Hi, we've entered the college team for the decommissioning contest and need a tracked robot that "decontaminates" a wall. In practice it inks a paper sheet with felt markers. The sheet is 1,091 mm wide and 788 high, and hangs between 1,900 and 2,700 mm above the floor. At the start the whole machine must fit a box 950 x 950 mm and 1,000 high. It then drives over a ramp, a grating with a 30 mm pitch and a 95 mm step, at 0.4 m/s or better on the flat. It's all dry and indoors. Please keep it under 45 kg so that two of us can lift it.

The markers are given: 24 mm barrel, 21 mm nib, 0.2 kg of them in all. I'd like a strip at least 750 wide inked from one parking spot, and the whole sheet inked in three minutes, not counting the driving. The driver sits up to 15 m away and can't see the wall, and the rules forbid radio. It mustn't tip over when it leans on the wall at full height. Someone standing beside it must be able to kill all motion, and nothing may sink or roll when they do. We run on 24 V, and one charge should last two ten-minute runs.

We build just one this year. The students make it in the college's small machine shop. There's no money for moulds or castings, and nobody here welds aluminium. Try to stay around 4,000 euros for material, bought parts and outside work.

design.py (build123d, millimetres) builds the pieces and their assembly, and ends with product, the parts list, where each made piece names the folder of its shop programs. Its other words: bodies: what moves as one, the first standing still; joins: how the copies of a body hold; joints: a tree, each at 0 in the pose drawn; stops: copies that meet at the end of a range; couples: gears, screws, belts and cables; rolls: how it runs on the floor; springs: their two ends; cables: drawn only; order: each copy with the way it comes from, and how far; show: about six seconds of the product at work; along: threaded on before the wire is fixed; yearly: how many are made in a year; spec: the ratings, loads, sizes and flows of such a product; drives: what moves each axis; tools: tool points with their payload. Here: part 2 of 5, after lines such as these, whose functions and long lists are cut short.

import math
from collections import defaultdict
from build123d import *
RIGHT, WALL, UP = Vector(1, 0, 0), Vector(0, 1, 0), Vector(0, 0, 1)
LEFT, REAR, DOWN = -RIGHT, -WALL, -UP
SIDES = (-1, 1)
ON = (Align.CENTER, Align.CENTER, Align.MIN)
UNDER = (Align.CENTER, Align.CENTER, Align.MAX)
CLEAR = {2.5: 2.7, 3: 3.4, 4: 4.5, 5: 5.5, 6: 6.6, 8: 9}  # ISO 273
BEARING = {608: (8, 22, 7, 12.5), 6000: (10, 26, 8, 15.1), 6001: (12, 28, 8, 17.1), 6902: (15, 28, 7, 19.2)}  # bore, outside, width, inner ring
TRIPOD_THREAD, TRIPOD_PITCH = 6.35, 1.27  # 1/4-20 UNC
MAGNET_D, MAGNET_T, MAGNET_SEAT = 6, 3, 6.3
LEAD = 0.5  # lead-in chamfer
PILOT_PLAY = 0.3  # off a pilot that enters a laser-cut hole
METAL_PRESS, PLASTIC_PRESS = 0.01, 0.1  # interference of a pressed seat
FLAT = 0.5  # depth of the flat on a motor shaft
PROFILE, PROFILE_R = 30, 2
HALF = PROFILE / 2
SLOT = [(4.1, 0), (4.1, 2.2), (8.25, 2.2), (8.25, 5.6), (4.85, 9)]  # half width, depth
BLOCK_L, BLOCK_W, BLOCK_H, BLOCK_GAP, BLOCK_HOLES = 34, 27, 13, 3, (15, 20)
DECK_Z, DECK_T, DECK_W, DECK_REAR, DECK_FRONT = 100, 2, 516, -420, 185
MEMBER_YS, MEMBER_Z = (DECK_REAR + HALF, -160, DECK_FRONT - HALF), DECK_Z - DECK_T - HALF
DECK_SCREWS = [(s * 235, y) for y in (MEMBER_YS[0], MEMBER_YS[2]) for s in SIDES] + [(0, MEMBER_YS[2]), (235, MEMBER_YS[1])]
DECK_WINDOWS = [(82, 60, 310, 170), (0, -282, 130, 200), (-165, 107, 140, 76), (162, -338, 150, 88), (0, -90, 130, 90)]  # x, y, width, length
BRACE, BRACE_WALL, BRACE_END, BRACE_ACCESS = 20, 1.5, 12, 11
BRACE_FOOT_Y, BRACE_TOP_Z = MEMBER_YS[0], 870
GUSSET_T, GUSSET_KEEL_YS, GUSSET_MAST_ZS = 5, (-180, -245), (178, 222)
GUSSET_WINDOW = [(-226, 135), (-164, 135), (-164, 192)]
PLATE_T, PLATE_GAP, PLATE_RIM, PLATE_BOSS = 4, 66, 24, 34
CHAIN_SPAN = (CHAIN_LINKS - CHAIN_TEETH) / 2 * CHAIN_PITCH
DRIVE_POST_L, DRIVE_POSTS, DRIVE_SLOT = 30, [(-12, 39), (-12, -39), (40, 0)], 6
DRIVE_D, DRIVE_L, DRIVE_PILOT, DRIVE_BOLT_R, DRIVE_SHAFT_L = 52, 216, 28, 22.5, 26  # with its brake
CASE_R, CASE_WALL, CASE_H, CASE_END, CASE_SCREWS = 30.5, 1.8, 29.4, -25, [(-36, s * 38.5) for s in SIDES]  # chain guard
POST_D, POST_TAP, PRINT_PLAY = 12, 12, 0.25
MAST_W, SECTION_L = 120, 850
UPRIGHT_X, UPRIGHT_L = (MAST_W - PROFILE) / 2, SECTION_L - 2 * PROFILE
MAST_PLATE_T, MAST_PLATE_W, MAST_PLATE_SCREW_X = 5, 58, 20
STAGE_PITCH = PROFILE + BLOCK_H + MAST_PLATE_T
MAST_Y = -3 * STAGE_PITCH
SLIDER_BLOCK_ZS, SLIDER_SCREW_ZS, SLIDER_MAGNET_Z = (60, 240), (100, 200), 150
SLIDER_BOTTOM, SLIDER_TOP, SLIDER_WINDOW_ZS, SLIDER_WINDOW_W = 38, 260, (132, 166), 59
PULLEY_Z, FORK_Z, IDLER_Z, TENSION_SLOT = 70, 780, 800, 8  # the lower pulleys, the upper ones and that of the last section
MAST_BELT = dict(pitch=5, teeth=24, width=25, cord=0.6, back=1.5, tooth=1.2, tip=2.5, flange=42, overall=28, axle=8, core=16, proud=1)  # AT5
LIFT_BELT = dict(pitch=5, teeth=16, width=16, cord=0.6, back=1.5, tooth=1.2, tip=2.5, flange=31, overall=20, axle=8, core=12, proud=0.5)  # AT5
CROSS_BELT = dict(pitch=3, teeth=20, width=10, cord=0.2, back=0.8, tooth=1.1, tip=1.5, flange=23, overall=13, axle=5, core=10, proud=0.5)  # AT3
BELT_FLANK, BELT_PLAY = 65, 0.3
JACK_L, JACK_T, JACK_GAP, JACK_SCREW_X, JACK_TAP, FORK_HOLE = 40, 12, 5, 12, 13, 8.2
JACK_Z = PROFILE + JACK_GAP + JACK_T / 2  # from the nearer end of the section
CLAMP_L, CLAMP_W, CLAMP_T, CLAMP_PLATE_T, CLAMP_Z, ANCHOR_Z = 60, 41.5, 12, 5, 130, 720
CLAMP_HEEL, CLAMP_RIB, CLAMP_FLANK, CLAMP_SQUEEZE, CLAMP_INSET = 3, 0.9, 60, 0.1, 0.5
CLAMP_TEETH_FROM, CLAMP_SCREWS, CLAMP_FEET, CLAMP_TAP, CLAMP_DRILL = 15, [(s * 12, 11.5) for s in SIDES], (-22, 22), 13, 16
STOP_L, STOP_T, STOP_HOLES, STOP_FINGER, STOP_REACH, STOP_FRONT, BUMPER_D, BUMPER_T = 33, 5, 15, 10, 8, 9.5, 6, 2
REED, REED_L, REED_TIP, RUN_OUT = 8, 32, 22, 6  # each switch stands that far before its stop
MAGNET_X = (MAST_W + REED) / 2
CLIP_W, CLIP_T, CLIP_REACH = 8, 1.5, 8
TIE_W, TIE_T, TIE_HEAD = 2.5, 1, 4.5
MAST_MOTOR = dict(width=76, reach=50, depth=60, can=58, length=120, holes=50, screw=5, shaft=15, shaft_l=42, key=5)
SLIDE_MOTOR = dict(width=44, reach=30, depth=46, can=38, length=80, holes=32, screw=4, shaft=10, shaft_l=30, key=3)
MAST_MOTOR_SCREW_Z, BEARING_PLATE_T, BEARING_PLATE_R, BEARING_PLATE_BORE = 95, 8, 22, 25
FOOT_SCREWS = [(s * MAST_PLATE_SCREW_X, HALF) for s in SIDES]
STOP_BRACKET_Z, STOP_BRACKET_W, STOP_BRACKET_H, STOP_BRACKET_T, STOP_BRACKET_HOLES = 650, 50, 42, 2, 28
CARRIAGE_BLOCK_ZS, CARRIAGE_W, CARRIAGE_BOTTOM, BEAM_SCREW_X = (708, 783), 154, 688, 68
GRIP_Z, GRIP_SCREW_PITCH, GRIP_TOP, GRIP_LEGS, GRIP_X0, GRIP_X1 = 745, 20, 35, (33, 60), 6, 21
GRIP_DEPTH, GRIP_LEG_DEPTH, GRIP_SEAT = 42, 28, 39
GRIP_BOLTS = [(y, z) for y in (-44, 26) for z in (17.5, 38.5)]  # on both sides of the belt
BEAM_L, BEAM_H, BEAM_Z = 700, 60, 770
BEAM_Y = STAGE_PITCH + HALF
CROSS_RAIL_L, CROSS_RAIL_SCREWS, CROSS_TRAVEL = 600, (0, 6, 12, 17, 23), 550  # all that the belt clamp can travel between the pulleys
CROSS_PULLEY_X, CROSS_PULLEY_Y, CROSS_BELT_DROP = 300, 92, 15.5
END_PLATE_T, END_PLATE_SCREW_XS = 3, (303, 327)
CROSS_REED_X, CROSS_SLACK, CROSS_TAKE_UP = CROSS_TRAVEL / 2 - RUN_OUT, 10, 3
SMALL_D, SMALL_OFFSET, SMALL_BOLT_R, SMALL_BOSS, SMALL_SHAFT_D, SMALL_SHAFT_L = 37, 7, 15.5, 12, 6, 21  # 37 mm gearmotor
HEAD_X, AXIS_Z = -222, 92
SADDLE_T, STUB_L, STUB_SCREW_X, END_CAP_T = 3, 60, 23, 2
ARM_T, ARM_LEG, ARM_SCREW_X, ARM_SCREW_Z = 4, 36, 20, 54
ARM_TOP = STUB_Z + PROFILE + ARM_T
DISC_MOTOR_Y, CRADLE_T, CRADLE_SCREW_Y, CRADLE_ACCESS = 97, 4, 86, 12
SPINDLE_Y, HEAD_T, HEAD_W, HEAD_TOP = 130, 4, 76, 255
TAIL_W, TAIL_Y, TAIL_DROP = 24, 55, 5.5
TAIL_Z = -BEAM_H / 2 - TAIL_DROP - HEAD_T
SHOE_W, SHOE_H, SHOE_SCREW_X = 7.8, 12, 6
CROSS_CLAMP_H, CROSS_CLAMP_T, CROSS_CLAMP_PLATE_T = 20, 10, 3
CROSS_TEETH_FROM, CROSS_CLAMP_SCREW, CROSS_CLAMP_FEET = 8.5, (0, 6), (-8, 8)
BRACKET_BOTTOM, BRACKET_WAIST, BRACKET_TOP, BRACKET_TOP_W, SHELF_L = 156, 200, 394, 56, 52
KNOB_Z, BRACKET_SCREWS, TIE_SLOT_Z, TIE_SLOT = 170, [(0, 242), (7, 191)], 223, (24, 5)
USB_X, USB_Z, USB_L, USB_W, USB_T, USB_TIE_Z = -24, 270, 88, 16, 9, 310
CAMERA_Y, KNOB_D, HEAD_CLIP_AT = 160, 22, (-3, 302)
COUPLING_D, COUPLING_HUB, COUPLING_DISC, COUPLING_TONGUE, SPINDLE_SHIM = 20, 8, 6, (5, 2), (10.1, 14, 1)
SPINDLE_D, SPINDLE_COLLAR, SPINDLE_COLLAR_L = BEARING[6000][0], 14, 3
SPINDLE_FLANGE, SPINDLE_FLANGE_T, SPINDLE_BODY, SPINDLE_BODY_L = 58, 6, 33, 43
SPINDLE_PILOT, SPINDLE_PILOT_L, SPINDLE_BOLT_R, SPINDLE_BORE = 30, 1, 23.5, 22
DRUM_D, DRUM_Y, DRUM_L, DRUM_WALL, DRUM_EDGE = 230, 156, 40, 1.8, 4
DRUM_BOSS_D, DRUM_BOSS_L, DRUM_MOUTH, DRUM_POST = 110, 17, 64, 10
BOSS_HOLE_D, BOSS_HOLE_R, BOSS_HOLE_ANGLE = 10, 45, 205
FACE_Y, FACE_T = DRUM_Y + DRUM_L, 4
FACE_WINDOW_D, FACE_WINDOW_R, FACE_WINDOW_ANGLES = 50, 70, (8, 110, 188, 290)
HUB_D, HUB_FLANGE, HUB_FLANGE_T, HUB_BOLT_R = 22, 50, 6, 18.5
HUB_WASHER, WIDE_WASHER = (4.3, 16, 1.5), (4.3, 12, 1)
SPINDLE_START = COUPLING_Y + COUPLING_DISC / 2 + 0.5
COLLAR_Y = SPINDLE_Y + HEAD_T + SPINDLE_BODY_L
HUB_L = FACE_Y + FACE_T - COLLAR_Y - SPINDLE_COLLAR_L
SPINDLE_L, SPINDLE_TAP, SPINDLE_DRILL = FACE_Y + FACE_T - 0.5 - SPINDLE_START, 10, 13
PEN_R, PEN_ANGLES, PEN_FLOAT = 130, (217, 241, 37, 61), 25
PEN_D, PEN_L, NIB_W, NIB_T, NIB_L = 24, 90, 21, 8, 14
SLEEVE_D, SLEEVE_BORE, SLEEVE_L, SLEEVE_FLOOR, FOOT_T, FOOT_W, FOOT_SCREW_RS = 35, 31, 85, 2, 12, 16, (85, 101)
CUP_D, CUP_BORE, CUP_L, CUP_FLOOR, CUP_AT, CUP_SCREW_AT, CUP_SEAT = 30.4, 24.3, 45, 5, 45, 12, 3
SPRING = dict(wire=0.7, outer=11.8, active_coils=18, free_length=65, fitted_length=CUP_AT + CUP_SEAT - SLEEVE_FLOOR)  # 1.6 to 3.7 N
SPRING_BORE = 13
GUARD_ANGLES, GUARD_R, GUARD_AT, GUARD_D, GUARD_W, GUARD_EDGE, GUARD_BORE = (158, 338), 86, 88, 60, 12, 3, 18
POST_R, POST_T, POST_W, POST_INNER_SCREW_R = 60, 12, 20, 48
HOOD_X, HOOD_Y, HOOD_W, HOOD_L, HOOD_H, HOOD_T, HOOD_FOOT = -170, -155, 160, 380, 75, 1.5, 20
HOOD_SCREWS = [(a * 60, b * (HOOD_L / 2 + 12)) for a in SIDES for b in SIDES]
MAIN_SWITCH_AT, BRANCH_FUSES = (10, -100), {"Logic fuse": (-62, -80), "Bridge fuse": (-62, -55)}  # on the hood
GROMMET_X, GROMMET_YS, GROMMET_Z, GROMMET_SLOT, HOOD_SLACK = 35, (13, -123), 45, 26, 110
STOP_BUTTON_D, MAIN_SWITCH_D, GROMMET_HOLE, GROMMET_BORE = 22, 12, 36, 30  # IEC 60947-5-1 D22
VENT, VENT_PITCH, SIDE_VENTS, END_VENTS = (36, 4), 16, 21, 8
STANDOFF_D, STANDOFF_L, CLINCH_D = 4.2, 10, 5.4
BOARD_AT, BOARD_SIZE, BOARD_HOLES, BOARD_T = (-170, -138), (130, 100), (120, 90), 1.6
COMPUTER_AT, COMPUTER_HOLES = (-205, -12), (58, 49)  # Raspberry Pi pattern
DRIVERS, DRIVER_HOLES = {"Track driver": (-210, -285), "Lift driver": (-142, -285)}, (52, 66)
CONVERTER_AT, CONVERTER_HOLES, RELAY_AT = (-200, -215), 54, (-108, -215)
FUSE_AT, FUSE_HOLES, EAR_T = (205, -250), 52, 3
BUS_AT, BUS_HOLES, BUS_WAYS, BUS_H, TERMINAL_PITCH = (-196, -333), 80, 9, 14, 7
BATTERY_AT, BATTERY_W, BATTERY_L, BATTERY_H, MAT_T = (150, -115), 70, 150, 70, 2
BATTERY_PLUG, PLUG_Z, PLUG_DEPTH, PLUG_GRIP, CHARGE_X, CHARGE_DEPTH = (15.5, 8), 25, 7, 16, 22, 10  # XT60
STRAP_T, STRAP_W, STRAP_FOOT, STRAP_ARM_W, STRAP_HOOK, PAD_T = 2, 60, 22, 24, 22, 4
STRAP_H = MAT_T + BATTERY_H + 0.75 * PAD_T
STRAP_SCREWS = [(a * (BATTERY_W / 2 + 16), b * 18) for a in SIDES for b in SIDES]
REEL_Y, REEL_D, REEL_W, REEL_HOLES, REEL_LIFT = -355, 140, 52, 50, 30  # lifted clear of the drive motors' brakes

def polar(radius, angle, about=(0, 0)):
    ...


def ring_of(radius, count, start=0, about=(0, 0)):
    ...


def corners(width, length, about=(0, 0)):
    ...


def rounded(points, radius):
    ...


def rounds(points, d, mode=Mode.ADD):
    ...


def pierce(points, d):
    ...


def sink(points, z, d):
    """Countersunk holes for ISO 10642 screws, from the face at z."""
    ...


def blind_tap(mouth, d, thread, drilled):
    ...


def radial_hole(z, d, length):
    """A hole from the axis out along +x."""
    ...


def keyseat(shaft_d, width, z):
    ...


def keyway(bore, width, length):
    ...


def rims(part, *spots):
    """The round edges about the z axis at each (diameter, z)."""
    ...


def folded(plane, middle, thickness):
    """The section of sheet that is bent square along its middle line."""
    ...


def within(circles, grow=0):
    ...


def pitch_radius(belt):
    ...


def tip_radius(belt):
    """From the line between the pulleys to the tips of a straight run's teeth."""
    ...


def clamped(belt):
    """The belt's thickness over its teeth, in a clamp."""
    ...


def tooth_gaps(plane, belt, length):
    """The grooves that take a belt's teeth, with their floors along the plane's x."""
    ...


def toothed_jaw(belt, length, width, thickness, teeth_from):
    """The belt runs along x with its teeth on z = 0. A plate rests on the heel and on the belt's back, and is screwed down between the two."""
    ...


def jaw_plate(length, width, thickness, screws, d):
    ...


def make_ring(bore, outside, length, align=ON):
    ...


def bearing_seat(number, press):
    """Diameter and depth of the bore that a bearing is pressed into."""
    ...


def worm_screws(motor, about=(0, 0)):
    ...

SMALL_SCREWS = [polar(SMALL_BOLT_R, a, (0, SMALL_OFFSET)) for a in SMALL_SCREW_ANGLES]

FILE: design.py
def make_chain_guard():
    """Its origin lies on the motor's axis; it slides on from the tail, up to the nip guard."""
    with BuildPart() as guard:
        with BuildSketch():
            SlotCenterToCenter(2 * CHAIN_SPAN, 2 * (CASE_R + CASE_WALL))
            rounds(CASE_SCREWS, 15)
            pierce(CASE_SCREWS, CLEAR[4])
        extrude(amount=CASE_H)
        with BuildSketch():
            SlotCenterToCenter(2 * CHAIN_SPAN, 2 * CASE_R)
        extrude(amount=CASE_H - CASE_WALL, mode=Mode.SUBTRACT)
        split(bisect_by=Plane.YZ.offset(CASE_END), keep=Keep.BOTTOM)
    return guard.part


def make_nip_guard():
    """Closes the chain guard round the motor's wheel. It sits on the three posts, and the motor's plate is its lid."""
    eye, room = POST_D + 2 * PRINT_PLAY, [((-CHAIN_SPAN, 0), CASE_R), ((0, 0), CASE_R)]
    with BuildPart() as guard:
        with BuildSketch():
            add(within(room, CASE_WALL))
            rounds(DRIVE_POSTS, eye + 3 * CASE_WALL)
            add(within(room), mode=Mode.SUBTRACT)
            pierce(DRIVE_POSTS, eye)
        extrude(amount=DRIVE_POST_L - PRINT_PLAY)
        split(bisect_by=Plane.YZ.offset(CASE_END + PRINT_PLAY))
    return guard.part


def make_drive_motor_plate():
    with BuildPart() as plate:
        with BuildSketch():
            add(rounded([(-28, -46), (10, -46), (54, -14), (54, 14), (10, 46), (-28, 46)], 8))
            pierce([(0, 0)], DRIVE_PILOT + 0.3)
            pierce(ring_of(DRIVE_BOLT_R, 4, 45), CLEAR[5])
            with Locations(*DRIVE_POSTS):
                SlotCenterToCenter(DRIVE_SLOT, CLEAR[5], mode=Mode.SUBTRACT)
        extrude(amount=PLATE_T)
    return plate.part


# ================================================================ chassis
KEEL_SCREWS = [(s * UPRIGHT_X, y) for s in SIDES for y in MEMBER_YS[:2]]
BRACE_FOOT, BRACE_TOP = Vector(0, BRACE_FOOT_Y, DECK_Z + HALF), Vector(0, MAST_Y + HALF, BRACE_TOP_Z)
BRACE_SPAN = round((BRACE_TOP - BRACE_FOOT).length)
GUSSET_SCREWS = [(y, DECK_Z + HALF) for y in GUSSET_KEEL_YS] + [(MAST_Y + HALF, z) for z in GUSSET_MAST_ZS]
HOOD_FIXINGS = [(HOOD_X + x, HOOD_Y + y) for x, y in HOOD_SCREWS]
STRAP_FIXINGS = [(BATTERY_AT[0] + x, BATTERY_AT[1] + y) for x, y in STRAP_SCREWS]
EAR_FIXINGS = [*ring_of(CONVERTER_HOLES / 2, 2, about=CONVERTER_AT), *ring_of(FUSE_HOLES / 2, 2, about=FUSE_AT), *ring_of(BUS_HOLES / 2, 2, about=BUS_AT), RELAY_AT]
BOARD_FIXINGS = corners(*BOARD_HOLES, BOARD_AT) + [p for spot in DRIVERS.values() for p in corners(*DRIVER_HOLES, spot)]
COMPUTER_FIXINGS = corners(*COMPUTER_HOLES, COMPUTER_AT)


def make_deck():
    with BuildPart() as deck:
        with BuildSketch():
            with Locations((0, (DECK_REAR + DECK_FRONT) / 2)):
                RectangleRounded(DECK_W, DECK_FRONT - DECK_REAR, 6)
            for x, y, width, length in DECK_WINDOWS:
                with Locations((x, y)):
                    RectangleRounded(width, length, 15, mode=Mode.SUBTRACT)
            pierce(DECK_SCREWS + KEEL_SCREWS, CLEAR[5])
            pierce(HOOD_FIXINGS + STRAP_FIXINGS + EAR_FIXINGS, CLINCH_D)
            pierce(BOARD_FIXINGS + COMPUTER_FIXINGS, STANDOFF_D)
        extrude(amount=DECK_T)
    return deck.part


def make_gusset():
    rear, low, high = GUSSET_KEEL_YS[1] - 14, GUSSET_MAST_ZS[0] - 14, GUSSET_MAST_ZS[1] + 14
    with BuildPart() as gusset:
        with BuildSketch():
            add(rounded([(rear, DECK_Z + 3), (MAST_Y - 4, DECK_Z + 3), (MAST_Y - 4, low), (MAST_Y + 27, low), (MAST_Y + 27, high), (MAST_Y, high), (rear, DECK_Z + PROFILE)], 5))
            add(rounded(GUSSET_WINDOW, 6), mode=Mode.SUBTRACT)
            pierce(GUSSET_SCREWS, CLEAR[5])
        extrude(amount=GUSSET_T)
    return gusset.part


def make_brace():
    """Each screw bears on the inner wall and is reached through the outer one."""
    with BuildPart() as brace:
        with BuildSketch(Plane.XY.offset(-BRACE_END)):
            Rectangle(BRACE, BRACE)
            Rectangle(BRACE - 2 * BRACE_WALL, BRACE - 2 * BRACE_WALL, mode=Mode.SUBTRACT)
        extrude(amount=BRACE_SPAN + 2 * BRACE_END)
        with Locations(*[Plane((BRACE / 2, 0, z), z_dir=RIGHT) for z in (0, BRACE_SPAN)]):
            CounterBoreHole(CLEAR[5] / 2, BRACE_ACCESS / 2, 2 * BRACE_WALL)
    return brace.part


# ================================================================ mast; plates are drawn as seen from the wall, with y the height on their section
def block_screws(zs):
    return [p for s in SIDES for z in zs for p in corners(*BLOCK_HOLES[::-1], (s * UPRIGHT_X, z))]


def clamp_feet(side, z):
    """The two screws of a clamp on the left (-1) or right (1) run of a mast belt, as seen from the rear."""
    return [(round(side * (tip_radius(MAST_BELT) - CLAMP_T / 2) - BELT_PLAY, 1), z + along) for along in CLAMP_FEET]


def make_slider_plate():
    """The anchor clamp of the frame behind passes through the deeper half of its window."""
    side, window, flag = MAST_W / 2, SLIDER_WINDOW_W / 2, MAGNET_D + 2
    deep, shallow = SLIDER_WINDOW_ZS
    with BuildPart() as plate:
        with BuildSketch():
            tab = [(-side, SLIDER_MAGNET_Z + flag), (-MAGNET_X - flag, SLIDER_MAGNET_Z + flag), (-MAGNET_X - flag, SLIDER_MAGNET_Z - flag), (-side, SLIDER_MAGNET_Z - flag)]
            fork = [(side, SLIDER_TOP), (window, SLIDER_TOP), (window, deep), (0, deep), (0, shallow), (-window, shallow), (-window, SLIDER_TOP), (-side, SLIDER_TOP)]
            add(rounded([(-side, SLIDER_BOTTOM), (side, SLIDER_BOTTOM), *fork, *tab], 4))
            pierce([(s * UPRIGHT_X, z) for s in SIDES for z in SLIDER_SCREW_ZS], CLEAR[5])
            pierce([(0, PULLEY_Z)], 8)
            pierce([(-MAGNET_X, SLIDER_MAGNET_Z)], MAGNET_SEAT)
        extrude(amount=MAST_PLATE_T)
        sink(block_screws(SLIDER_BLOCK_ZS), MAST_PLATE_T, 3)
        sink([(-x, z) for x, z in clamp_feet(1, CLAMP_Z)], MAST_PLATE_T, 5)
    return plate.part


def make_carriage_plate():
    top, waist = BEAM_Z + BEAM_H / 2, BEAM_Z - BEAM_H / 2
    with BuildPart() as plate:
        with BuildSketch():
            edge = [(MAST_W / 2, CARRIAGE_BOTTOM), (MAST_W / 2, waist), (CARRIAGE_W / 2, waist), (CARRIAGE_W / 2, top)]
            add(rounded([*edge, *[(-x, z) for x, z in reversed(edge)]], 4))
            pierce(corners(2 * BEAM_SCREW_X, PROFILE, (0, BEAM_Z)), CLEAR[5])
            pierce([(0, GRIP_Z + s * GRIP_SCREW_PITCH / 2) for s in SIDES], 4)
            pierce([(MAGNET_X, BEAM_Z)], MAGNET_SEAT)
        extrude(amount=MAST_PLATE_T)
        sink(block_screws(CARRIAGE_BLOCK_ZS), MAST_PLATE_T, 3)
    return plate.part


def jack_screws(z):
    return [(s * JACK_SCREW_X, z) for s in SIDES]


def make_jack_block():
    """A jack screw through the section's cap draws this block, and with it a pulley, toward the cap. The jack lies along y, the plates' screws along x."""
    with BuildPart() as block:
        Box(PROFILE, JACK_T, JACK_L)
        with Locations(Plane.XZ):
            Hole(8 / 2)
        for x, z in corners(PROFILE, 2 * JACK_SCREW_X):
            blind_tap(Plane((x, 0, z), z_dir=RIGHT * x), 5, JACK_TAP, PROFILE)
    return block.part


def fork_cheek(axle_hole, lower_edge=None):
    """Two cheeks on a jack block carry an upper idler between them. They straddle the cap, and are locked to it through their slots."""
    side, top, bottom = JACK_L / 2 + 1, SECTION_L - 2, FORK_Z - 14
    with BuildPart() as plate:
        with BuildSketch():
            add(rounded([(side, top), (-side, top), *(lower_edge or [(-side, bottom), (side, bottom)])], 4))
            pierce([(0, FORK_Z)], axle_hole)
            with Locations((0, SECTION_L - HALF)):
                SlotCenterToCenter(TENSION_SLOT, CLEAR[5], rotation=90, mode=Mode.SUBTRACT)
        extrude(amount=MAST_PLATE_T)
        sink(jack_screws(SECTION_L - JACK_Z), MAST_PLATE_T, 5)
    return plate.part


def make_fork_plate():
    return fork_cheek(8)


def make_fork_back_plate():
    return fork_cheek(FORK_HOLE)


def make_anchor_plate():
    """A fork's front cheek, with a leg for the clamp on the next frame's belt."""
    side, bottom = JACK_L / 2 + 1, ANCHOR_Z - CLAMP_L / 2 - 2
    with BuildPart() as plate:
        add(fork_cheek(8, [(-side, ANCHOR_Z + CLAMP_L / 2), (-2, ANCHOR_Z), (-2, bottom), (MAST_PLATE_W / 2, bottom), (MAST_PLATE_W / 2, FORK_Z)]))
        with Locations(*[Plane((-x, z, 0), z_dir=DOWN) for x, z in clamp_feet(-1, ANCHOR_Z)]):
            sink([(0, 0)], 0, 5)
    return plate.part


def make_pulley_plate():
    """Carries the idler of the vertical slide."""
    bottom, top = IDLER_Z - 14, SECTION_L - 4
    with BuildPart() as plate:
        with BuildSketch():
            with Locations((0, (top + bottom) / 2)):
                RectangleRounded(MAST_PLATE_W, top - bottom, 4)
            pierce([(s * MAST_PLATE_SCREW_X, SECTION_L - HALF) for s in SIDES], CLEAR[5])
            pierce([(0, IDLER_Z)], FORK_HOLE)
        extrude(amount=MAST_PLATE_T)
    return plate.part


def make_worm_motor_plate():
    """Carries the vertical slide's motor; a jack block draws it down its slots to tighten the belt."""
    bottom, top = 2, PULLEY_Z + 27
    with BuildPart() as plate:
        with BuildSketch():
            with Locations((0, (top + bottom) / 2)):
                RectangleRounded(MAST_PLATE_W, top - bottom, 4)
            with Locations(*FOOT_SCREWS):
                SlotCenterToCenter(TENSION_SLOT, CLEAR[5], rotation=90, mode=Mode.SUBTRACT)
            pierce([(0, PULLEY_Z)], SLIDE_MOTOR["shaft"] + 4)
        extrude(amount=MAST_PLATE_T)
        sink(worm_screws(SLIDE_MOTOR, (0, PULLEY_Z)), MAST_PLATE_T, SLIDE_MOTOR["screw"])
        with Locations(*[Plane((x, z, 0), z_dir=DOWN) for x, z in jack_screws(JACK_Z)]):
            sink([(0, 0)], 0, 5)
    return plate.part


MAST_MOTOR_SCREWS = [(s * UPRIGHT_X, MAST_MOTOR_SCREW_Z) for s in SIDES]


def make_mast_motor_plate():
    """Its tongue reaches down between the keels to the cap; its wings lie on the uprights."""
    edge = [(MAST_PLATE_W / 2, 4), (MAST_PLATE_W / 2, PROFILE + 2), (UPRIGHT_X - 6, PROFILE + 2), (UPRIGHT_X + 10, PULLEY_Z), (UPRIGHT_X + 10, MAST_MOTOR_SCREW_Z + 12)]
    with BuildPart() as plate:
        with BuildSketch():
            add(rounded([*edge, *[(-x, z) for x, z in reversed(edge)]], 3))
            pierce(FOOT_SCREWS + MAST_MOTOR_SCREWS, CLEAR[5])
            pierce([(0, PULLEY_Z)], MAST_MOTOR["shaft"] + 4)
        extrude(amount=MAST_PLATE_T)
        sink(worm_screws(MAST_MOTOR, (0, PULLEY_Z)), MAST_PLATE_T, MAST_MOTOR["screw"])
    return plate.part


def make_bearing_plate():
    """Carries the far end of the mast motor's shaft; it finds its place on the shaft before its screws are tightened."""
    seat, seat_l = bearing_seat(6902, METAL_PRESS)
    with BuildPart() as plate:
        with BuildSketch():
            add(within([*[(spot, MAST_PLATE_W / 2 - MAST_PLATE_SCREW_X) for spot in FOOT_SCREWS], ((0, PULLEY_Z), BEARING_PLATE_R)]))
            pierce(FOOT_SCREWS, CLEAR[5])
        extrude(amount=BEARING_PLATE_T)
        with Locations((0, PULLEY_Z, BEARING_PLATE_T)):
            CounterBoreHole(BEARING_PLATE_BORE / 2, seat / 2, seat_l)  # 6902, M7
        chamfer([e for e in plate.edges().group_by(Axis.Z)[-1] if e.is_closed and abs(2 * e.radius - seat) < 0.001], LEAD)
    return plate.part


def make_belt_clamp():
    """Its end at y = 0 is screwed to a slider or anchor plate."""
    with BuildPart() as clamp:
        add(toothed_jaw(MAST_BELT, CLAMP_L, CLAMP_W, CLAMP_T, CLAMP_TEETH_FROM))
        with Locations(*CLAMP_SCREWS):
            Hole(5 / 2)
        for x in CLAMP_FEET:
            blind_tap(Plane((x, 0, -CLAMP_T / 2), z_dir=REAR), 5, CLAMP_TAP, CLAMP_DRILL)
    return clamp.part


def make_clamp_plate():
    return jaw_plate(CLAMP_L, CLAMP_W, CLAMP_PLATE_T, CLAMP_SCREWS, 5)


GRIP_FLOOR = round(tip_radius(LIFT_BELT) - BELT_PLAY, 1)
JAW_X = GRIP_FLOOR + clamped(LIFT_BELT)


def grip_leg(x0, x1, length):
    with BuildSketch(Plane.XY.offset(GRIP_DEPTH), mode=Mode.PRIVATE) as leg:
        with Locations(((x0 + x1) / 2, (GRIP_TOP - length) / 2)):
            Rectangle(x1 - x0, GRIP_TOP + length)
    return leg.sketch


def grip_bolt_holes():
    with Locations(*[Plane((GRIP_X1, y, z), z_dir=RIGHT) for y, z in GRIP_BOLTS]):
        Cylinder(CLEAR[3] / 2, GRIP_X1, align=UNDER, mode=Mode.SUBTRACT)


def make_carriage_clamp():
    """The jaw presses the right run of the belt into the teeth of the long leg; the left run passes freely through the short one."""
    with BuildPart() as clamp:
        Box(2 * GRIP_X0 + 2, GRIP_SCREW_PITCH + 16, GRIP_SEAT, align=ON)
        extrude(grip_leg(-GRIP_X1, -GRIP_X0, GRIP_LEGS[0]), -GRIP_LEG_DEPTH)
        fillet(clamp.edges().filter_by(Axis.Z).group_by(Axis.X)[0], 2)
        extrude(grip_leg(GRIP_X0, GRIP_FLOOR + CLAMP_RIB, GRIP_LEGS[1]), -GRIP_LEG_DEPTH)
        extrude(tooth_gaps(Plane((GRIP_FLOOR, 0, 0), x_dir=REAR, z_dir=UP), LIFT_BELT, 2 * GRIP_LEGS[1]), GRIP_DEPTH, mode=Mode.SUBTRACT)
        with Locations((0.5 - pitch_radius(LIFT_BELT), 0)):
            Box(5.5, 2 * GRIP_LEGS[1], GRIP_SEAT - 1, align=ON, mode=Mode.SUBTRACT)
        with Locations(*[(0, s * GRIP_SCREW_PITCH / 2, GRIP_DEPTH) for s in SIDES]):
            CounterBoreHole(CLEAR[4] / 2, WIDE_WASHER[1] / 2 + 0.4, GRIP_DEPTH - GRIP_SEAT)
        grip_bolt_holes()
    return clamp.part


def make_carriage_jaw():
    with BuildPart() as jaw:
        extrude(grip_leg(JAW_X, GRIP_X1, GRIP_LEGS[1]), -GRIP_LEG_DEPTH)
        fillet(jaw.edges().filter_by(Axis.Z).group_by(Axis.X)[-1], 2)
        grip_bolt_holes()
    return jaw.part


def make_mast_stop():
    """Lies on the upright's side with x along the slot; its finger reaches round into the guide blocks' path."""
    front = HALF + STOP_FRONT
    with BuildPart() as stop:
        with BuildSketch():
            with Locations((-STOP_HOLES / 2, (front - 10) / 2)):
                RectangleRounded(STOP_L, front + 10, 2)
            pierce([(0, 0), (-STOP_HOLES, 0)], CLEAR[5])
        extrude(amount=STOP_T)
        with Locations((0, (HALF + 0.5 + front) / 2)):
            Box(STOP_FINGER, STOP_FRONT - 0.5, STOP_REACH, align=UNDER)
    return stop.part


def make_reed_switch():
    with BuildPart() as switch:
        with BuildSketch():
            with Locations((REED_TIP - REED_L / 2, 0)):
                Rectangle(REED_L, REED)
            SlotCenterToCenter(7, CLEAR[3], mode=Mode.SUBTRACT)
        extrude(amount=REED)
    return switch.part


def clip_eye(d):
    """From a clip's screw to the middle of its bundle: sideways, and off the face."""
    return CLIP_REACH + d / 2, CLIP_T + d / 2


def make_cable_clip(d):
    """P-clip: the cables run along x."""
    with BuildPart() as clip:
        with BuildSketch(Plane.YZ):
            with Locations((-6, 0)):
                Rectangle(clip_eye(d)[0] + 6, 2 * CLIP_T, align=(Align.MIN, Align.MIN))
            with Locations(clip_eye(d)):
                Circle(d / 2 + CLIP_T)
                Circle(d / 2, mode=Mode.SUBTRACT)
        extrude(amount=CLIP_W / 2, both=True)
        Hole(CLEAR[3] / 2)
    return clip.part


def make_bundle_tie(d):
    with BuildPart() as tie:
        Cylinder(d / 2 + TIE_T, TIE_W)
        with Locations(((d + TIE_HEAD) / 2, 0)):
            Box(TIE_HEAD - TIE_T / 2, TIE_HEAD, TIE_HEAD)
        Hole(d / 2)
    return tie.part


def make_stop_bracket():
    """Bridges the fixed frame's uprights and carries the stop button."""
    side, top = UPRIGHT_X - HALF - STOP_BRACKET_T / 2, STOP_BRACKET_H - STOP_BRACKET_T / 2
    half = [(side, top), (side, STOP_BRACKET_T / 2), (MAST_W / 2 - 4, STOP_BRACKET_T / 2)]
    with BuildPart() as bracket:
        extrude(folded(Plane.XZ, [*[(-x, z) for x, z in reversed(half)], *half], STOP_BRACKET_T), STOP_BRACKET_W / 2, both=True)
        Hole((STOP_BUTTON_D + 0.3) / 2)
        with Locations(*corners(2 * UPRIGHT_X, STOP_BRACKET_HOLES)):
            Hole(CLEAR[5] / 2)
    return bracket.part


# ================================================================ cross slide
def end_plate_outline():
    """The edge toward the middle of the beam is the stop for the head's shoe."""
    stop, back, end = (CROSS_TRAVEL + TAIL_W) / 2, BEAM_Y + HALF, END_PLATE_SCREW_XS[1] + 10
    wing, far = CROSS_PULLEY_X - 22, CROSS_PULLEY_Y + 28
    with BuildSketch(mode=Mode.PRIVATE) as outline:
        add(rounded([(stop, STAGE_PITCH + 2), (end, STAGE_PITCH + 2), (end, back), (CROSS_PULLEY_X + 20, far), (wing, far), (wing, back), (stop, back)], 3))
        pierce([(x, BEAM_Y) for x in END_PLATE_SCREW_XS], CLEAR[5])
    return outline.sketch


def make_cross_motor_plate():
    with BuildPart() as plate:
        extrude(end_plate_outline(), END_PLATE_T)
        with Locations((CROSS_PULLEY_X, CROSS_PULLEY_Y)):
            Hole(SMALL_BOSS / 2 + 0.25)
            with Locations(*SMALL_SCREWS):
                Hole(CLEAR[3] / 2)
    return plate.part


def make_cross_idler_plate():
    """At the inner end of its slot the idler lets the belt pass over both flanges."""
    with BuildPart() as plate:
        with BuildSketch():
            add(end_plate_outline())
            with Locations((CROSS_PULLEY_X + (CROSS_TAKE_UP - CROSS_SLACK) / 2, CROSS_PULLEY_Y)):
                SlotCenterToCenter(CROSS_SLACK + CROSS_TAKE_UP, CLEAR[5], mode=Mode.SUBTRACT)
        extrude(amount=END_PLATE_T)
    return plate.part


def make_slot_clip():
    """Keeps wires in a profile's slot."""
    mouth, lip = SLOT[1]
    with BuildPart() as clip:
        Box(10, 11, 1.5, align=ON)
        with BuildSketch(Plane.YZ):
            Polygon((mouth - 0.7, 0), (mouth - 0.7, -lip - 1.5), (mouth - 0.2, -lip - 1.5), (mouth + 0.3, -lip), (mouth, -lip), (mouth, 0), align=None)
            mirror(about=Plane.YZ)
        extrude(amount=5, both=True)
    return clip.part


# ================================================================ head
def make_saddle():
    with BuildPart() as saddle:
        with BuildSketch():
            RectangleRounded(STUB_L + 2 * END_CAP_T, PROFILE, 2)
            pierce([(s * STUB_SCREW_X, 0) for s in SIDES], CLEAR[5])
        extrude(amount=SADDLE_T)
        sink(corners(*BLOCK_HOLES), SADDLE_T, 3)
    return saddle.part


def make_head_arm():
    middle_y, middle_z = SPINDLE_Y - ARM_T / 2, ARM_TOP - ARM_T / 2
    with BuildPart() as arm:
        extrude(folded(Plane.YZ, [(STAGE_PITCH, middle_z), (middle_y, middle_z), (middle_y, ARM_TOP - ARM_LEG)], ARM_T), STUB_L / 2, both=True)
        for y, d in ((BEAM_Y, CLEAR[5]), (CRADLE_SCREW_Y, 4)):
            with Locations(*[(s * ARM_SCREW_X, y, ARM_TOP) for s in SIDES]):
                Hole(d / 2)
        with Locations(*[Plane((s * ARM_SCREW_X, SPINDLE_Y, ARM_SCREW_Z), z_dir=WALL) for s in SIDES]):
            Hole(CLEAR[5] / 2)
    return arm.part


def make_motor_cradle():
    """Carries only the motor; the screws that hold the head pass through it and bear on the arm."""
    top, front = AXIS_Z + SMALL_OFFSET + 21, DISC_MOTOR_Y + CRADLE_T
    with BuildPart() as cradle:
        with BuildSketch(Plane.YZ):
            Polygon((STAGE_PITCH + 4, ARM_TOP), (front, ARM_TOP), (front, top), (DISC_MOTOR_Y, top), (STAGE_PITCH + 4, ARM_TOP + CRADLE_T + 1), align=None)
        extrude(amount=STUB_L / 2, both=True)
        with BuildSketch(Plane.XZ.offset(-DISC_MOTOR_Y)):
            with Locations((0, ARM_TOP + CRADLE_T)):
                Rectangle(STUB_L - 6, top, align=(Align.CENTER, Align.MIN))
                Rectangle(26, 2 * CRADLE_T)
        extrude(amount=DISC_MOTOR_Y, mode=Mode.SUBTRACT)
        with Locations(Plane((0, front, AXIS_Z), x_dir=LEFT, z_dir=WALL)):
            Hole(SMALL_BOSS / 2 + 0.25, CRADLE_T)
            with Locations(*SMALL_SCREWS):
                Hole(CLEAR[3] / 2, CRADLE_T)
        for y, d in ((BEAM_Y, CRADLE_ACCESS), (CRADLE_SCREW_Y, CLEAR[4])):
            with Locations(*[(s * ARM_SCREW_X, y, ARM_TOP + CRADLE_T) for s in SIDES]):
                Hole(d / 2, CRADLE_T)
    return cradle.part


def bracket_half_width(z):
    """The camera bracket and the plate under it share one taper."""
    return (HEAD_W + (BRACKET_TOP_W - HEAD_W) * (z - BRACKET_WAIST) / (BRACKET_TOP - 5 * HEAD_T - BRACKET_WAIST)) / 2


CROSS_CLAMP_Y = CROSS_PULLEY_Y + tip_radius(CROSS_BELT) - BELT_PLAY
CROSS_CLAMP_SCREWS = [(x, round(CROSS_CLAMP_Y - CROSS_CLAMP_T / 2)) for x in CROSS_CLAMP_FEET]


def make_spindle_plate():
    middle_y, middle_z = SPINDLE_Y + HEAD_T / 2, TAIL_Z + HEAD_T / 2
    edge = [(TAIL_W / 2, TAIL_Z), (TAIL_W / 2, TAIL_Z + 6 * HEAD_T), (HEAD_W / 2, BEAM_H / 2), (HEAD_W / 2, BRACKET_WAIST), (bracket_half_width(HEAD_TOP), HEAD_TOP)]
    with BuildPart() as plate:
        extrude(folded(Plane.YZ, [(TAIL_Y, middle_z), (middle_y, middle_z), (middle_y, HEAD_TOP)], HEAD_T), HEAD_W / 2, both=True)
        with BuildSketch(Plane.XZ):
            Polygon(*edge, *[(-x, z) for x, z in reversed(edge)], align=None)
            pierce([(0, AXIS_Z)], SPINDLE_PILOT)
            pierce(ring_of(SPINDLE_BOLT_R, 3, 90, (0, AXIS_Z)) + BRACKET_SCREWS + [(0, KNOB_Z)], 4)
            pierce([(s * ARM_SCREW_X, ARM_SCREW_Z) for s in SIDES], CLEAR[5])
            with Locations((0, TIE_SLOT_Z)):
                SlotOverall(*TIE_SLOT, rotation=90, mode=Mode.SUBTRACT)
        extrude(amount=-2 * SPINDLE_Y, mode=Mode.INTERSECT)
        with BuildSketch(Plane.XY.offset(TAIL_Z)):
            rounds([(s * SHOE_SCREW_X, BEAM_Y) for s in SIDES], CLEAR[3])
            rounds(CROSS_CLAMP_SCREWS, 3)
            rounds([(0, BEAM_Y + HALF + REED / 2)], MAGNET_SEAT)
        extrude(amount=HEAD_T, mode=Mode.SUBTRACT)
    return plate.part


def make_camera_bracket():
    middle_y, middle_z = SPINDLE_Y - HEAD_T / 2, BRACKET_TOP - HEAD_T / 2
    edge = [(HEAD_W / 2, BRACKET_BOTTOM), (HEAD_W / 2, BRACKET_WAIST), (BRACKET_TOP_W / 2, BRACKET_TOP - 5 * HEAD_T), (BRACKET_TOP_W / 2, BRACKET_TOP)]
    with BuildPart() as bracket:
        extrude(folded(Plane.YZ, [(middle_y, BRACKET_BOTTOM), (middle_y, middle_z), (SPINDLE_Y + SHELF_L, middle_z)], HEAD_T), HEAD_W / 2, both=True)
        with BuildSketch(Plane.XZ):
            Polygon(*edge, *[(-x, z) for x, z in reversed(edge)], align=None)
            pierce(BRACKET_SCREWS + [(0, KNOB_Z)], CLEAR[4])
            pierce([HEAD_CLIP_AT], 3)
            pierce([(USB_X + USB_W / 2 + 2, USB_TIE_Z)], CLEAR[5])
            with Locations((0, TIE_SLOT_Z)):
                SlotOverall(*TIE_SLOT, rotation=90, mode=Mode.SUBTRACT)
        extrude(amount=-2 * SPINDLE_Y, mode=Mode.INTERSECT)
        with Locations((0, CAMERA_Y, BRACKET_TOP)):
            Hole(7 / 2)  # 1/4-20 screw
    return bracket.part


def make_guide_shoe():
    """Runs free in the beam's bottom slot; it takes knocks on the head and meets the end plates."""
    with BuildPart() as shoe:
        Box(TAIL_W, SHOE_W, SHOE_H, align=ON)
        fillet(shoe.edges().filter_by(Axis.Z), 1)
        with GridLocations(2 * SHOE_SCREW_X, 0, 2, 1):
            Hole(3 / 2)
    return shoe.part


def make_cross_clamp():
    """Hangs under the head's tail, heel down, on two screws along y."""
    with BuildPart() as clamp:
        add(toothed_jaw(CROSS_BELT, TAIL_W, CROSS_CLAMP_H, CROSS_CLAMP_T, CROSS_TEETH_FROM))
        with Locations(CROSS_CLAMP_SCREW):
            Hole(4 / 2)
        with Locations(*[Plane((x, 0, -CROSS_CLAMP_T / 2), z_dir=REAR) for x in CROSS_CLAMP_FEET]):
            Hole(CLEAR[3] / 2)
    return clamp.part


def make_cross_clamp_plate():
    return jaw_plate(TAIL_W, CROSS_CLAMP_H, CROSS_CLAMP_PLATE_T, [CROSS_CLAMP_SCREW], 4)


def make_coupling_hub(bore):
    """One hub of the Oldham coupling; its tongue lies under z = 0."""
    with BuildPart() as hub:
        Cylinder(COUPLING_D / 2, COUPLING_HUB, align=ON)
        with BuildSketch():
            Circle(COUPLING_D / 2)
            Rectangle(COUPLING_D, COUPLING_TONGUE[0], rotation=90 * (bore == SPINDLE_D), mode=Mode.INTERSECT)
        extrude(amount=-COUPLING_TONGUE[1])
        Hole(bore / 2)
        radial_hole(COUPLING_HUB / 2, 4, COUPLING_D)
    return hub.part

def make_coupling_disc():
    """Slides on the two hubs' tongues, which stand square to each other."""
    width, depth = COUPLING_TONGUE
    with BuildPart() as disc:
        Cylinder(COUPLING_D / 2, COUPLING_DISC - 0.4)
        with Locations(*[Location((0, 0, s * COUPLING_DISC / 2), (0, 0, 45 + 45 * s)) for s in SIDES]):
            Box(COUPLING_D + 2, width, 2 * depth, mode=Mode.SUBTRACT)
    return disc.part


SPINDLE_KEY_AT = FACE_Y + FACE_T - HUB_L / 2 - 2 - SPINDLE_START
SPINDLE_FLAT_L = COUPLING_HUB - 1


def make_spindle():
    with BuildPart() as spindle:
        Cylinder((SPINDLE_D + METAL_PRESS) / 2, SPINDLE_L, align=ON)  # 6000, k6
        chamfer(spindle.edges().filter_by(GeomType.CIRCLE), LEAD)
        with Locations((0, 0, COLLAR_Y - SPINDLE_START)):
            Cylinder(SPINDLE_COLLAR / 2, SPINDLE_COLLAR_L, align=ON)
        with Locations((SPINDLE_D - FLAT, 0, 0)):
            Box(SPINDLE_D, SPINDLE_D, SPINDLE_FLAT_L, align=ON, mode=Mode.SUBTRACT)
        keyseat(SPINDLE_D, 3, SPINDLE_KEY_AT)
        blind_tap(Plane.XY.offset(SPINDLE_L), 4, SPINDLE_TAP, SPINDLE_DRILL)
    return spindle.part


def make_spindle_housing():
    seat, seat_l = bearing_seat(6000, METAL_PRESS)
    with BuildPart() as housing:
        Cylinder(SPINDLE_FLANGE / 2, SPINDLE_FLANGE_T, align=ON)
        Cylinder(SPINDLE_BODY / 2, SPINDLE_BODY_L, align=ON)
        Cylinder((SPINDLE_PILOT - PILOT_PLAY) / 2, SPINDLE_PILOT_L, align=UNDER)
        with Locations(Plane.XY.offset(SPINDLE_BODY_L), Plane.YX.offset(SPINDLE_PILOT_L)):
            CounterBoreHole(SPINDLE_BORE / 2, seat / 2, seat_l)  # 6000, M7
        chamfer(rims(housing, (seat, SPINDLE_BODY_L), (seat, -SPINDLE_PILOT_L), (SPINDLE_BODY, SPINDLE_BODY_L)), LEAD)
        with PolarLocations(SPINDLE_BOLT_R, 3):
            Hole(CLEAR[4] / 2)
    return housing.part


def make_disc_hub():
    with BuildPart() as hub:
        Cylinder(HUB_D / 2, HUB_L, align=ON)
        with Locations((0, 0, HUB_L - FACE_T)):
            Cylinder(HUB_FLANGE / 2, HUB_FLANGE_T, align=UNDER)
        Hole(SPINDLE_D / 2)  # H7
        chamfer(rims(hub, *[(d, z) for d in (HUB_D, SPINDLE_D) for z in (0, HUB_L)]), LEAD)
        keyway(SPINDLE_D, 3, HUB_L)
        with PolarLocations(HUB_BOLT_R, 4, 45):
            Hole(4 / 2)
    return hub.part


DRUM_SCREWS = [polar(r, a) for a in PEN_ANGLES for r in FOOT_SCREW_RS] + [polar(FOOT_SCREW_RS[1], a) for a in GUARD_ANGLES]
POST_SCREWS = [polar(POST_INNER_SCREW_R, a) for a in GUARD_ANGLES]


def make_disc_face():
    with BuildPart() as face:
        with BuildSketch():
            Circle(DRUM_D / 2)
            with Locations(*[polar(PEN_R, a) for a in PEN_ANGLES]):
                Circle(SLEEVE_D / 2)
            pierce([(0, 0)], HUB_D + 0.3)
            pierce([polar(PEN_R, a) for a in PEN_ANGLES], SLEEVE_D / 2)
            pierce(ring_of(HUB_BOLT_R, 4, 45) + DRUM_SCREWS + POST_SCREWS, CLEAR[4])
            pierce([polar(FACE_WINDOW_R, a) for a in FACE_WINDOW_ANGLES], FACE_WINDOW_D)
        extrude(amount=FACE_T)
    return face.part


def make_drum():
    """The white shell behind the disc's face; its boss shrouds the bearing housing."""
    with BuildPart() as drum:
        Cylinder(DRUM_D / 2, DRUM_L, align=ON)
        Cylinder(DRUM_BOSS_D / 2, DRUM_BOSS_L, align=UNDER)
        fillet(rims(drum, (DRUM_D, 0), (DRUM_BOSS_D, -DRUM_BOSS_L)), DRUM_EDGE)
        with Locations((0, 0, DRUM_WALL)):
            Cylinder(DRUM_D / 2 - DRUM_WALL, DRUM_L, align=ON, mode=Mode.SUBTRACT)
            Cylinder(DRUM_BOSS_D / 2 - DRUM_WALL, DRUM_BOSS_L, align=UNDER, mode=Mode.SUBTRACT)
        fillet(rims(drum, (DRUM_D - 2 * DRUM_WALL, DRUM_WALL), (DRUM_BOSS_D - 2 * DRUM_WALL, DRUM_WALL - DRUM_BOSS_L)), DRUM_EDGE - DRUM_WALL)
        Hole(DRUM_MOUTH / 2)
        with PolarLocations(BOSS_HOLE_R, 2, BOSS_HOLE_ANGLE):
            Hole(BOSS_HOLE_D / 2)
        with Locations(*DRUM_SCREWS):
            Cylinder(DRUM_POST / 2, DRUM_L, align=ON)
            Hole(CLEAR[4] / 2)
    return drum.part


def make_pen_sleeve():
    """Its foot points along -x to the disc's axis. The slot stops the cup on its way out and keeps the nib along a radius; the rim round the spring stops it on its way in."""
    foot_end = FOOT_SCREW_RS[0] - PEN_R
    with BuildPart() as sleeve:
        Cylinder(SLEEVE_D / 2, SLEEVE_L, align=ON)
        with BuildSketch():
            add(within([((0, 0), SLEEVE_D / 2 - 1), ((foot_end, 0), FOOT_W / 2)]))
            pierce([(r - PEN_R, 0) for r in FOOT_SCREW_RS], 5)  # M4 heat-set inserts
        extrude(amount=FOOT_T)
        with Locations((0, 0, SLEEVE_FLOOR)):
            Cylinder(SLEEVE_BORE / 2, SLEEVE_L, align=ON, mode=Mode.SUBTRACT)
            Cylinder(SPRING_BORE / 2 + 2, CUP_AT - PEN_FLOAT - SLEEVE_FLOOR, align=ON)
            Cylinder(SPRING_BORE / 2, SLEEVE_L, align=ON, mode=Mode.SUBTRACT)
        chamfer(rims(sleeve, (SLEEVE_BORE, SLEEVE_L)), LEAD)
        with BuildSketch(Plane.YZ.offset(SLEEVE_D / 2)):
            with Locations((0, CUP_AT + CUP_SCREW_AT - PEN_FLOAT / 2 - 0.4)):
                SlotOverall(PEN_FLOAT + 4, CLEAR[3] + 0.2, rotation=90)
        extrude(amount=-5, mode=Mode.SUBTRACT)
    return sleeve.part


def make_pen_spring():
    return make_ring(SPRING["outer"] - 2 * SPRING["wire"], SPRING["outer"], SPRING["fitted_length"])


def make_pen_cup():
    with BuildPart() as cup:
        Cylinder(CUP_D / 2, CUP_L, align=ON)
        with Locations((0, 0, CUP_FLOOR)):
            Cylinder(CUP_BORE / 2, CUP_L, align=ON, mode=Mode.SUBTRACT)
        chamfer(rims(cup, (CUP_D, 0), (CUP_D, CUP_L), (CUP_BORE, CUP_L)), LEAD)
        Cylinder(SPRING_BORE / 2, CUP_SEAT, align=ON, mode=Mode.SUBTRACT)
        radial_hole(CUP_SCREW_AT, 3, CUP_D)
    return cup.part


def make_pen():
    with BuildPart() as pen:
        Cylinder(PEN_D / 2, PEN_L - NIB_L, align=ON)
        chamfer(pen.edges().filter_by(GeomType.CIRCLE), LEAD)
        Box(NIB_W, NIB_T, PEN_L, align=ON)
        chamfer(pen.edges().filter_by(Axis.X).group_by(Axis.Z)[-1], 2)
    return pen.part


def make_guard_post():
    """Stands on the disc's face, with x along a radius."""
    with BuildPart() as post:
        with BuildSketch():
            with Locations(((POST_INNER_SCREW_R + FOOT_SCREW_RS[1]) / 2, 0)):
                SlotCenterToCenter(FOOT_SCREW_RS[1] - POST_INNER_SCREW_R, POST_W)
            pierce([(POST_INNER_SCREW_R, 0), (FOOT_SCREW_RS[1], 0)], 5)  # M4 heat-set inserts
        extrude(amount=FOOT_T)
        with BuildSketch(Plane.YZ.offset(POST_R)):
            Rectangle(POST_W, GUARD_AT, align=(Align.CENTER, Align.MIN))
            with Locations((0, GUARD_AT)):
                Circle(POST_W / 2)
        extrude(amount=POST_T)
        with BuildSketch(Plane.XZ):
            Polygon((POST_R + POST_T, FOOT_T), (FOOT_SCREW_RS[1] - 7, FOOT_T), (POST_R + POST_T, GUARD_AT - GUARD_D / 2 - 4), align=None)
        extrude(amount=2, both=True)
        with Locations(Plane((POST_R, 0, GUARD_AT), z_dir=RIGHT)):
            Cylinder(12 / 2, GUARD_R - BEARING[608][2] - POST_R, align=ON)  # bears on the inner ring only
            Hole(8.4 / 2)
    return post.part


def make_guard_wheel():
    """Meets the wall just before the pens are pushed right in."""
    seat, seat_l = bearing_seat(608, PLASTIC_PRESS)
    with BuildPart() as wheel:
        Cylinder(GUARD_D / 2, GUARD_W, align=UNDER)
        fillet(wheel.edges().filter_by(GeomType.CIRCLE), GUARD_EDGE)
        CounterBoreHole(GUARD_BORE / 2, seat / 2, seat_l)  # 608
        chamfer(rims(wheel, (seat, 0)), LEAD)
    return wheel.part


def make_head_camera():
    """Webcam on its foot, tipped down toward the pens; the origin is the mouth of its tripod thread."""
    sight = Plane((0, 52, 2), x_dir=RIGHT, z_dir=WALL.rotate(Axis.X, -60))
    with BuildPart() as camera:
        with BuildSketch():
            with Locations((0, 8)):
                RectangleRounded(44, 80, 8)
        extrude(amount=12)
        with BuildSketch():
            with Locations((0, 6)):
                RectangleRounded(34, 22, 5)
        extrude(amount=36)
        fillet(camera.faces().filter_by(Axis.Z).sort_by(Axis.Z)[1:].edges(), 2)
        with BuildPart() as case:
            with BuildSketch(sight):
                SlotOverall(70, 28)
            extrude(amount=10, both=True)
            fillet(case.faces().filter_by(sight).edges(), 6)
        with Locations(sight):
            Cylinder(7, 13, align=ON)  # lens
        Cylinder(TRIPOD_THREAD / 2, 8, align=ON, mode=Mode.SUBTRACT)
    return camera.part


def make_usb_coupling():
    """The camera's plug in the socket of its extension lead."""
    with BuildPart() as coupling:
        with BuildSketch():
            RectangleRounded(USB_W, USB_T, 2)
        extrude(amount=USB_L)
        with Locations((0, 0, 52)):
            Box(USB_W, USB_T, 8, align=ON, mode=Mode.SUBTRACT)
            Box(12, 4.5, 8, align=ON)  # USB type A shell
    return coupling.part


def make_cable_tie():
    """Round the USB coupling and the bracket's edge."""
    left = min(-bracket_half_width(USB_TIE_Z - 1.5) - USB_X, -USB_W / 2)
    with BuildPart() as tie:
        with Locations(((left + USB_W / 2) / 2, HEAD_T / 2)):
            Box(USB_W / 2 - left + 2, USB_T + HEAD_T + 2, 3)
            Box(USB_W / 2 - left, USB_T + HEAD_T, 3, mode=Mode.SUBTRACT)
        with Locations((left - 3, 0)):
            Box(4, 5, 5)
    return tie.part


# ================================================================ electrics
def make_hood():
    """Its cable holes are open to the lower edge, so it lifts off the harness. The side toward the track is closed."""
    side, end, top, foot = (HOOD_W - HOOD_T) / 2, (HOOD_L - HOOD_T) / 2, HOOD_H - HOOD_T / 2, HOOD_L / 2 + HOOD_FOOT
    relief = 3 * HOOD_T
    with BuildPart() as hood:
        extrude(folded(Plane.YZ, [(-foot, HOOD_T / 2), (-end, HOOD_T / 2), (-end, top), (end, top), (end, HOOD_T / 2), (foot, HOOD_T / 2)], HOOD_T), HOOD_W / 2 - relief, both=True)
        extrude(folded(Plane.XZ, [(-side, 1), (-side, top), (side, top), (side, 1)], HOOD_T), HOOD_L / 2 - relief, both=True)
        with BuildSketch(Plane.XY.offset(HOOD_H)):
            rounds([MAIN_SWITCH_AT, *BRANCH_FUSES.values()], MAIN_SWITCH_D + 0.3)
        extrude(amount=-HOOD_T, mode=Mode.SUBTRACT)
        for wall, holes, count, both in ((Plane.XZ, [GROMMET_X], END_VENTS, True), (Plane.YZ, GROMMET_YS, SIDE_VENTS, False)):
            vents = [(k - (count - 1) / 2) * VENT_PITCH for k in range(count)]
            with BuildSketch(wall):
                with Locations(*[(along, GROMMET_Z) for along in holes]):
                    Circle(GROMMET_HOLE / 2)
                    Rectangle(GROMMET_SLOT, HOOD_H, align=(Align.CENTER, Align.MAX))
                with Locations(*[(along, HOOD_H / 2) for along in vents if all(abs(along - hole) > GROMMET_SLOT for hole in holes)]):
                    SlotOverall(*VENT, rotation=90)
            extrude(amount=HOOD_L, both=both, mode=Mode.SUBTRACT)
        with Locations(*HOOD_SCREWS):
            Hole(CLEAR[5] / 2)
    return hood.part


def make_grommet():
    with BuildPart() as grommet:
        Cylinder(GROMMET_HOLE / 2 + 2, HOOD_T + 4)
        Cylinder(GROMMET_HOLE / 2 + 2, HOOD_T, mode=Mode.SUBTRACT)
        Cylinder(GROMMET_HOLE / 2, HOOD_T)
        Hole(GROMMET_BORE / 2)
    return grommet.part


def make_control_board():
    with BuildPart() as board:
        with BuildSketch():
            Rectangle(*BOARD_SIZE)
            pierce(corners(*BOARD_HOLES), 3.2)
        extrude(amount=BOARD_T)
    return board.part


def make_computer():
    with BuildPart() as computer:
        with BuildSketch():
            with Locations((10, 0)):
                RectangleRounded(85, 56, 3)
            pierce(corners(*COMPUTER_HOLES), CLEAR[2.5])
        extrude(amount=BOARD_T)
        with Locations((46, -19, BOARD_T), (46, -1, BOARD_T)):
            Box(17, 14, 16, align=ON)  # USB sockets
        with Locations((44, 18, BOARD_T)):
            Box(21, 16, 13.5, align=ON)  # network socket
        with Locations((0, 24.5, BOARD_T)):
            Box(50, 5, 8.5, align=ON)  # pin header
        with Locations((-3, 3, BOARD_T)):
            Box(15, 15, 9, align=ON)  # processor with its heat sink
    return computer.part


def make_motor_driver():
    with BuildPart() as driver:
        with BuildSketch():
            RectangleRounded(DRIVER_HOLES[0] + 8, DRIVER_HOLES[1] + 8, 3)
            pierce(corners(*DRIVER_HOLES), 3.2)
        extrude(amount=BOARD_T)
        with Locations((0, 0, BOARD_T)):
            Box(52, 36, 4, align=ON)
            with GridLocations(10, 0, 6, 1):
                Box(2, 36, 14, align=ON)  # heat sink
        with Locations((0, -30, BOARD_T)):
            Box(42, 10, 12, align=ON)  # supply and motor terminals
        with Locations((0, 31, BOARD_T)):
            Box(16, 8, 10, align=ON)  # signal terminals
    return driver.part


def eared_case(length, width, high, holes):
    """A potted or moulded case with a screw ear at each end."""
    with BuildPart() as case:
        with BuildSketch():
            SlotCenterToCenter(holes, 12)
            pierce(ring_of(holes / 2, 2), CLEAR[4])
        extrude(amount=EAR_T)
        with BuildSketch():
            RectangleRounded(length, width, 3)
        extrude(amount=high)
    return case.part


def make_converter():
    return eared_case(42, 30, 18, CONVERTER_HOLES)


def make_fuse_holder():
    return eared_case(40, 20, 26, FUSE_HOLES)


def make_distribution_block():
    return eared_case(BUS_WAYS * TERMINAL_PITCH + 3, BUS_H, BUS_H, BUS_HOLES)


def make_panel_fuse():
    """The origin lies on the hood's top; the cap with the fuse comes out from there."""
    with BuildPart() as holder:
        Cylinder(7.5, 8, align=ON)
        chamfer(rims(holder, (15, 8)), 1)
        Cylinder(MAIN_SWITCH_D / 2, 11, align=UNDER)
        Cylinder(5, 30, align=UNDER)
    return holder.part


def make_relay():
    """The origin is the hole in its tab; its blades point up."""
    with BuildPart() as relay:
        with BuildSketch():
            with Locations((-5, 0)):
                SlotCenterToCenter(10, 14)
            Circle(CLEAR[4] / 2, mode=Mode.SUBTRACT)
        extrude(amount=EAR_T)
        with Locations((-24, 0)):
            Box(28, 28, 25, align=ON)
            with PolarLocations(9, 4):
                Box(0.8, 6.3, 33, align=ON)
    return relay.part


def make_stop_button_body():
    """The origin lies on its bracket's face; the contact block passes through the panel hole."""
    with BuildPart() as body:
        Cylinder(15, 10, align=ON)
        Cylinder(STOP_BUTTON_D / 2, 12, align=UNDER)
        Box(15, 13, 32, align=UNDER)
        with Locations((0, 0, 10)):
            Hole(6.05, 10)
    return body.part


def make_stop_button():
    with BuildPart() as button:
        with Locations((0, 0, 4)):
            Cylinder(6, 10, align=ON)
        with Locations((0, 0, 14)):
            Cylinder(20, 12, align=ON)
        fillet(rims(button, (40, 26)), 8)
    return button.part


def make_main_switch():
    """The origin lies on the hood's top."""
    with BuildPart() as switch:
        with Locations((0, 0, -HOOD_T)):
            Box(17, 30, 22, align=UNDER)
            Cylinder(MAIN_SWITCH_D / 2, 11, align=ON)
        with Locations((0, 0, 7)):
            Sphere(4.05, mode=Mode.SUBTRACT)
            Cone(2.5, 4.5, 3, align=ON, mode=Mode.SUBTRACT)
    return switch.part


def make_switch_lever():
    with BuildPart() as lever:
        Sphere(4)
        Cone(1.8, 2.5, 16, align=ON)
    return lever.part


def plug_outline(plane, grow=0):
    """XT60: two cut corners key it."""
    with BuildSketch(plane, mode=Mode.PRIVATE) as outline:
        Rectangle(*(size + grow for size in BATTERY_PLUG))
        chamfer(outline.vertices().group_by(Axis.X)[-1], 2.5)
    return outline.sketch


def make_battery():
    """Its rear end has the output socket and, beside it, the charger's."""
    end = Plane((0, -BATTERY_L / 2, PLUG_Z), x_dir=RIGHT, z_dir=REAR)
    with BuildPart() as battery:
        Box(BATTERY_W, BATTERY_L, BATTERY_H, align=ON)
        fillet(battery.edges().filter_by(Axis.Y), 5)
        extrude(plug_outline(end), -PLUG_DEPTH, mode=Mode.SUBTRACT)
        with BuildSketch(end), Locations((-CHARGE_X, 0)):
            Circle(2.8)  # 5.5 x 2.1 barrel socket
            Circle(1, mode=Mode.SUBTRACT)
        extrude(amount=-CHARGE_DEPTH, mode=Mode.SUBTRACT)
    return battery.part


def make_battery_plug():
    with BuildPart() as plug:
        extrude(plug_outline(Plane.XY, 1), PLUG_GRIP)
        extrude(plug_outline(Plane.XY, PLASTIC_PRESS / 2), -PLUG_DEPTH)
    return plug.part


def make_battery_strap():
    side, top = (BATTERY_W + STRAP_T + 0.6) / 2, STRAP_H + STRAP_T / 2
    end = (BATTERY_L + STRAP_T) / 2 + BUMPER_T
    half = [(side, top), (side, STRAP_T / 2), (side + STRAP_FOOT, STRAP_T / 2)]
    with BuildPart() as strap:
        extrude(folded(Plane.XZ, [*[(-x, z) for x, z in reversed(half)], *half], STRAP_T), STRAP_W / 2, both=True)
        extrude(folded(Plane.YZ, [(-end, top - STRAP_HOOK), (-end, top), (end, top), (end, top - STRAP_HOOK)], STRAP_T), STRAP_ARM_W / 2, both=True)
        with Locations(*STRAP_SCREWS):
            Hole(CLEAR[5] / 2)
    return strap.part


def make_battery_pad():
    """Foam, squeezed by a quarter under the strap."""
    with BuildPart() as pad:
        Box(BATTERY_W - 12, STRAP_W - 4, PAD_T, align=UNDER)
    return pad.part


def make_battery_mat():
    with BuildPart() as mat:
        with BuildSketch():
            RectangleRounded(BATTERY_W - 2, BATTERY_L, 4)
        extrude(amount=MAT_T)
    return mat.part


def make_tether_reel():
    axis = REEL_D / 2 + 6
    with BuildPart() as reel:
        with BuildSketch():
            RectangleRounded(MAST_W - 4, REEL_HOLES + 22, 5)
            pierce(corners(2 * UPRIGHT_X, REEL_HOLES), CLEAR[5])
        extrude(amount=EAR_T)
        Box(REEL_W - 12, REEL_HOLES, axis, align=ON)
        with Locations(Plane((0, 0, axis), z_dir=RIGHT)):
            Cylinder(REEL_D / 2, REEL_W)
            Cylinder(20, REEL_W + 8)  # spring case and slip ring
        fillet([e for e in reel.edges().filter_by(GeomType.CIRCLE) if e.is_closed and abs(e.radius - REEL_D / 2) < 0.01], 5)
        with Locations((0, -REEL_D / 2 + 8, axis - 30)):
            Box(22, 28, 22)  # fairlead
    return reel.part
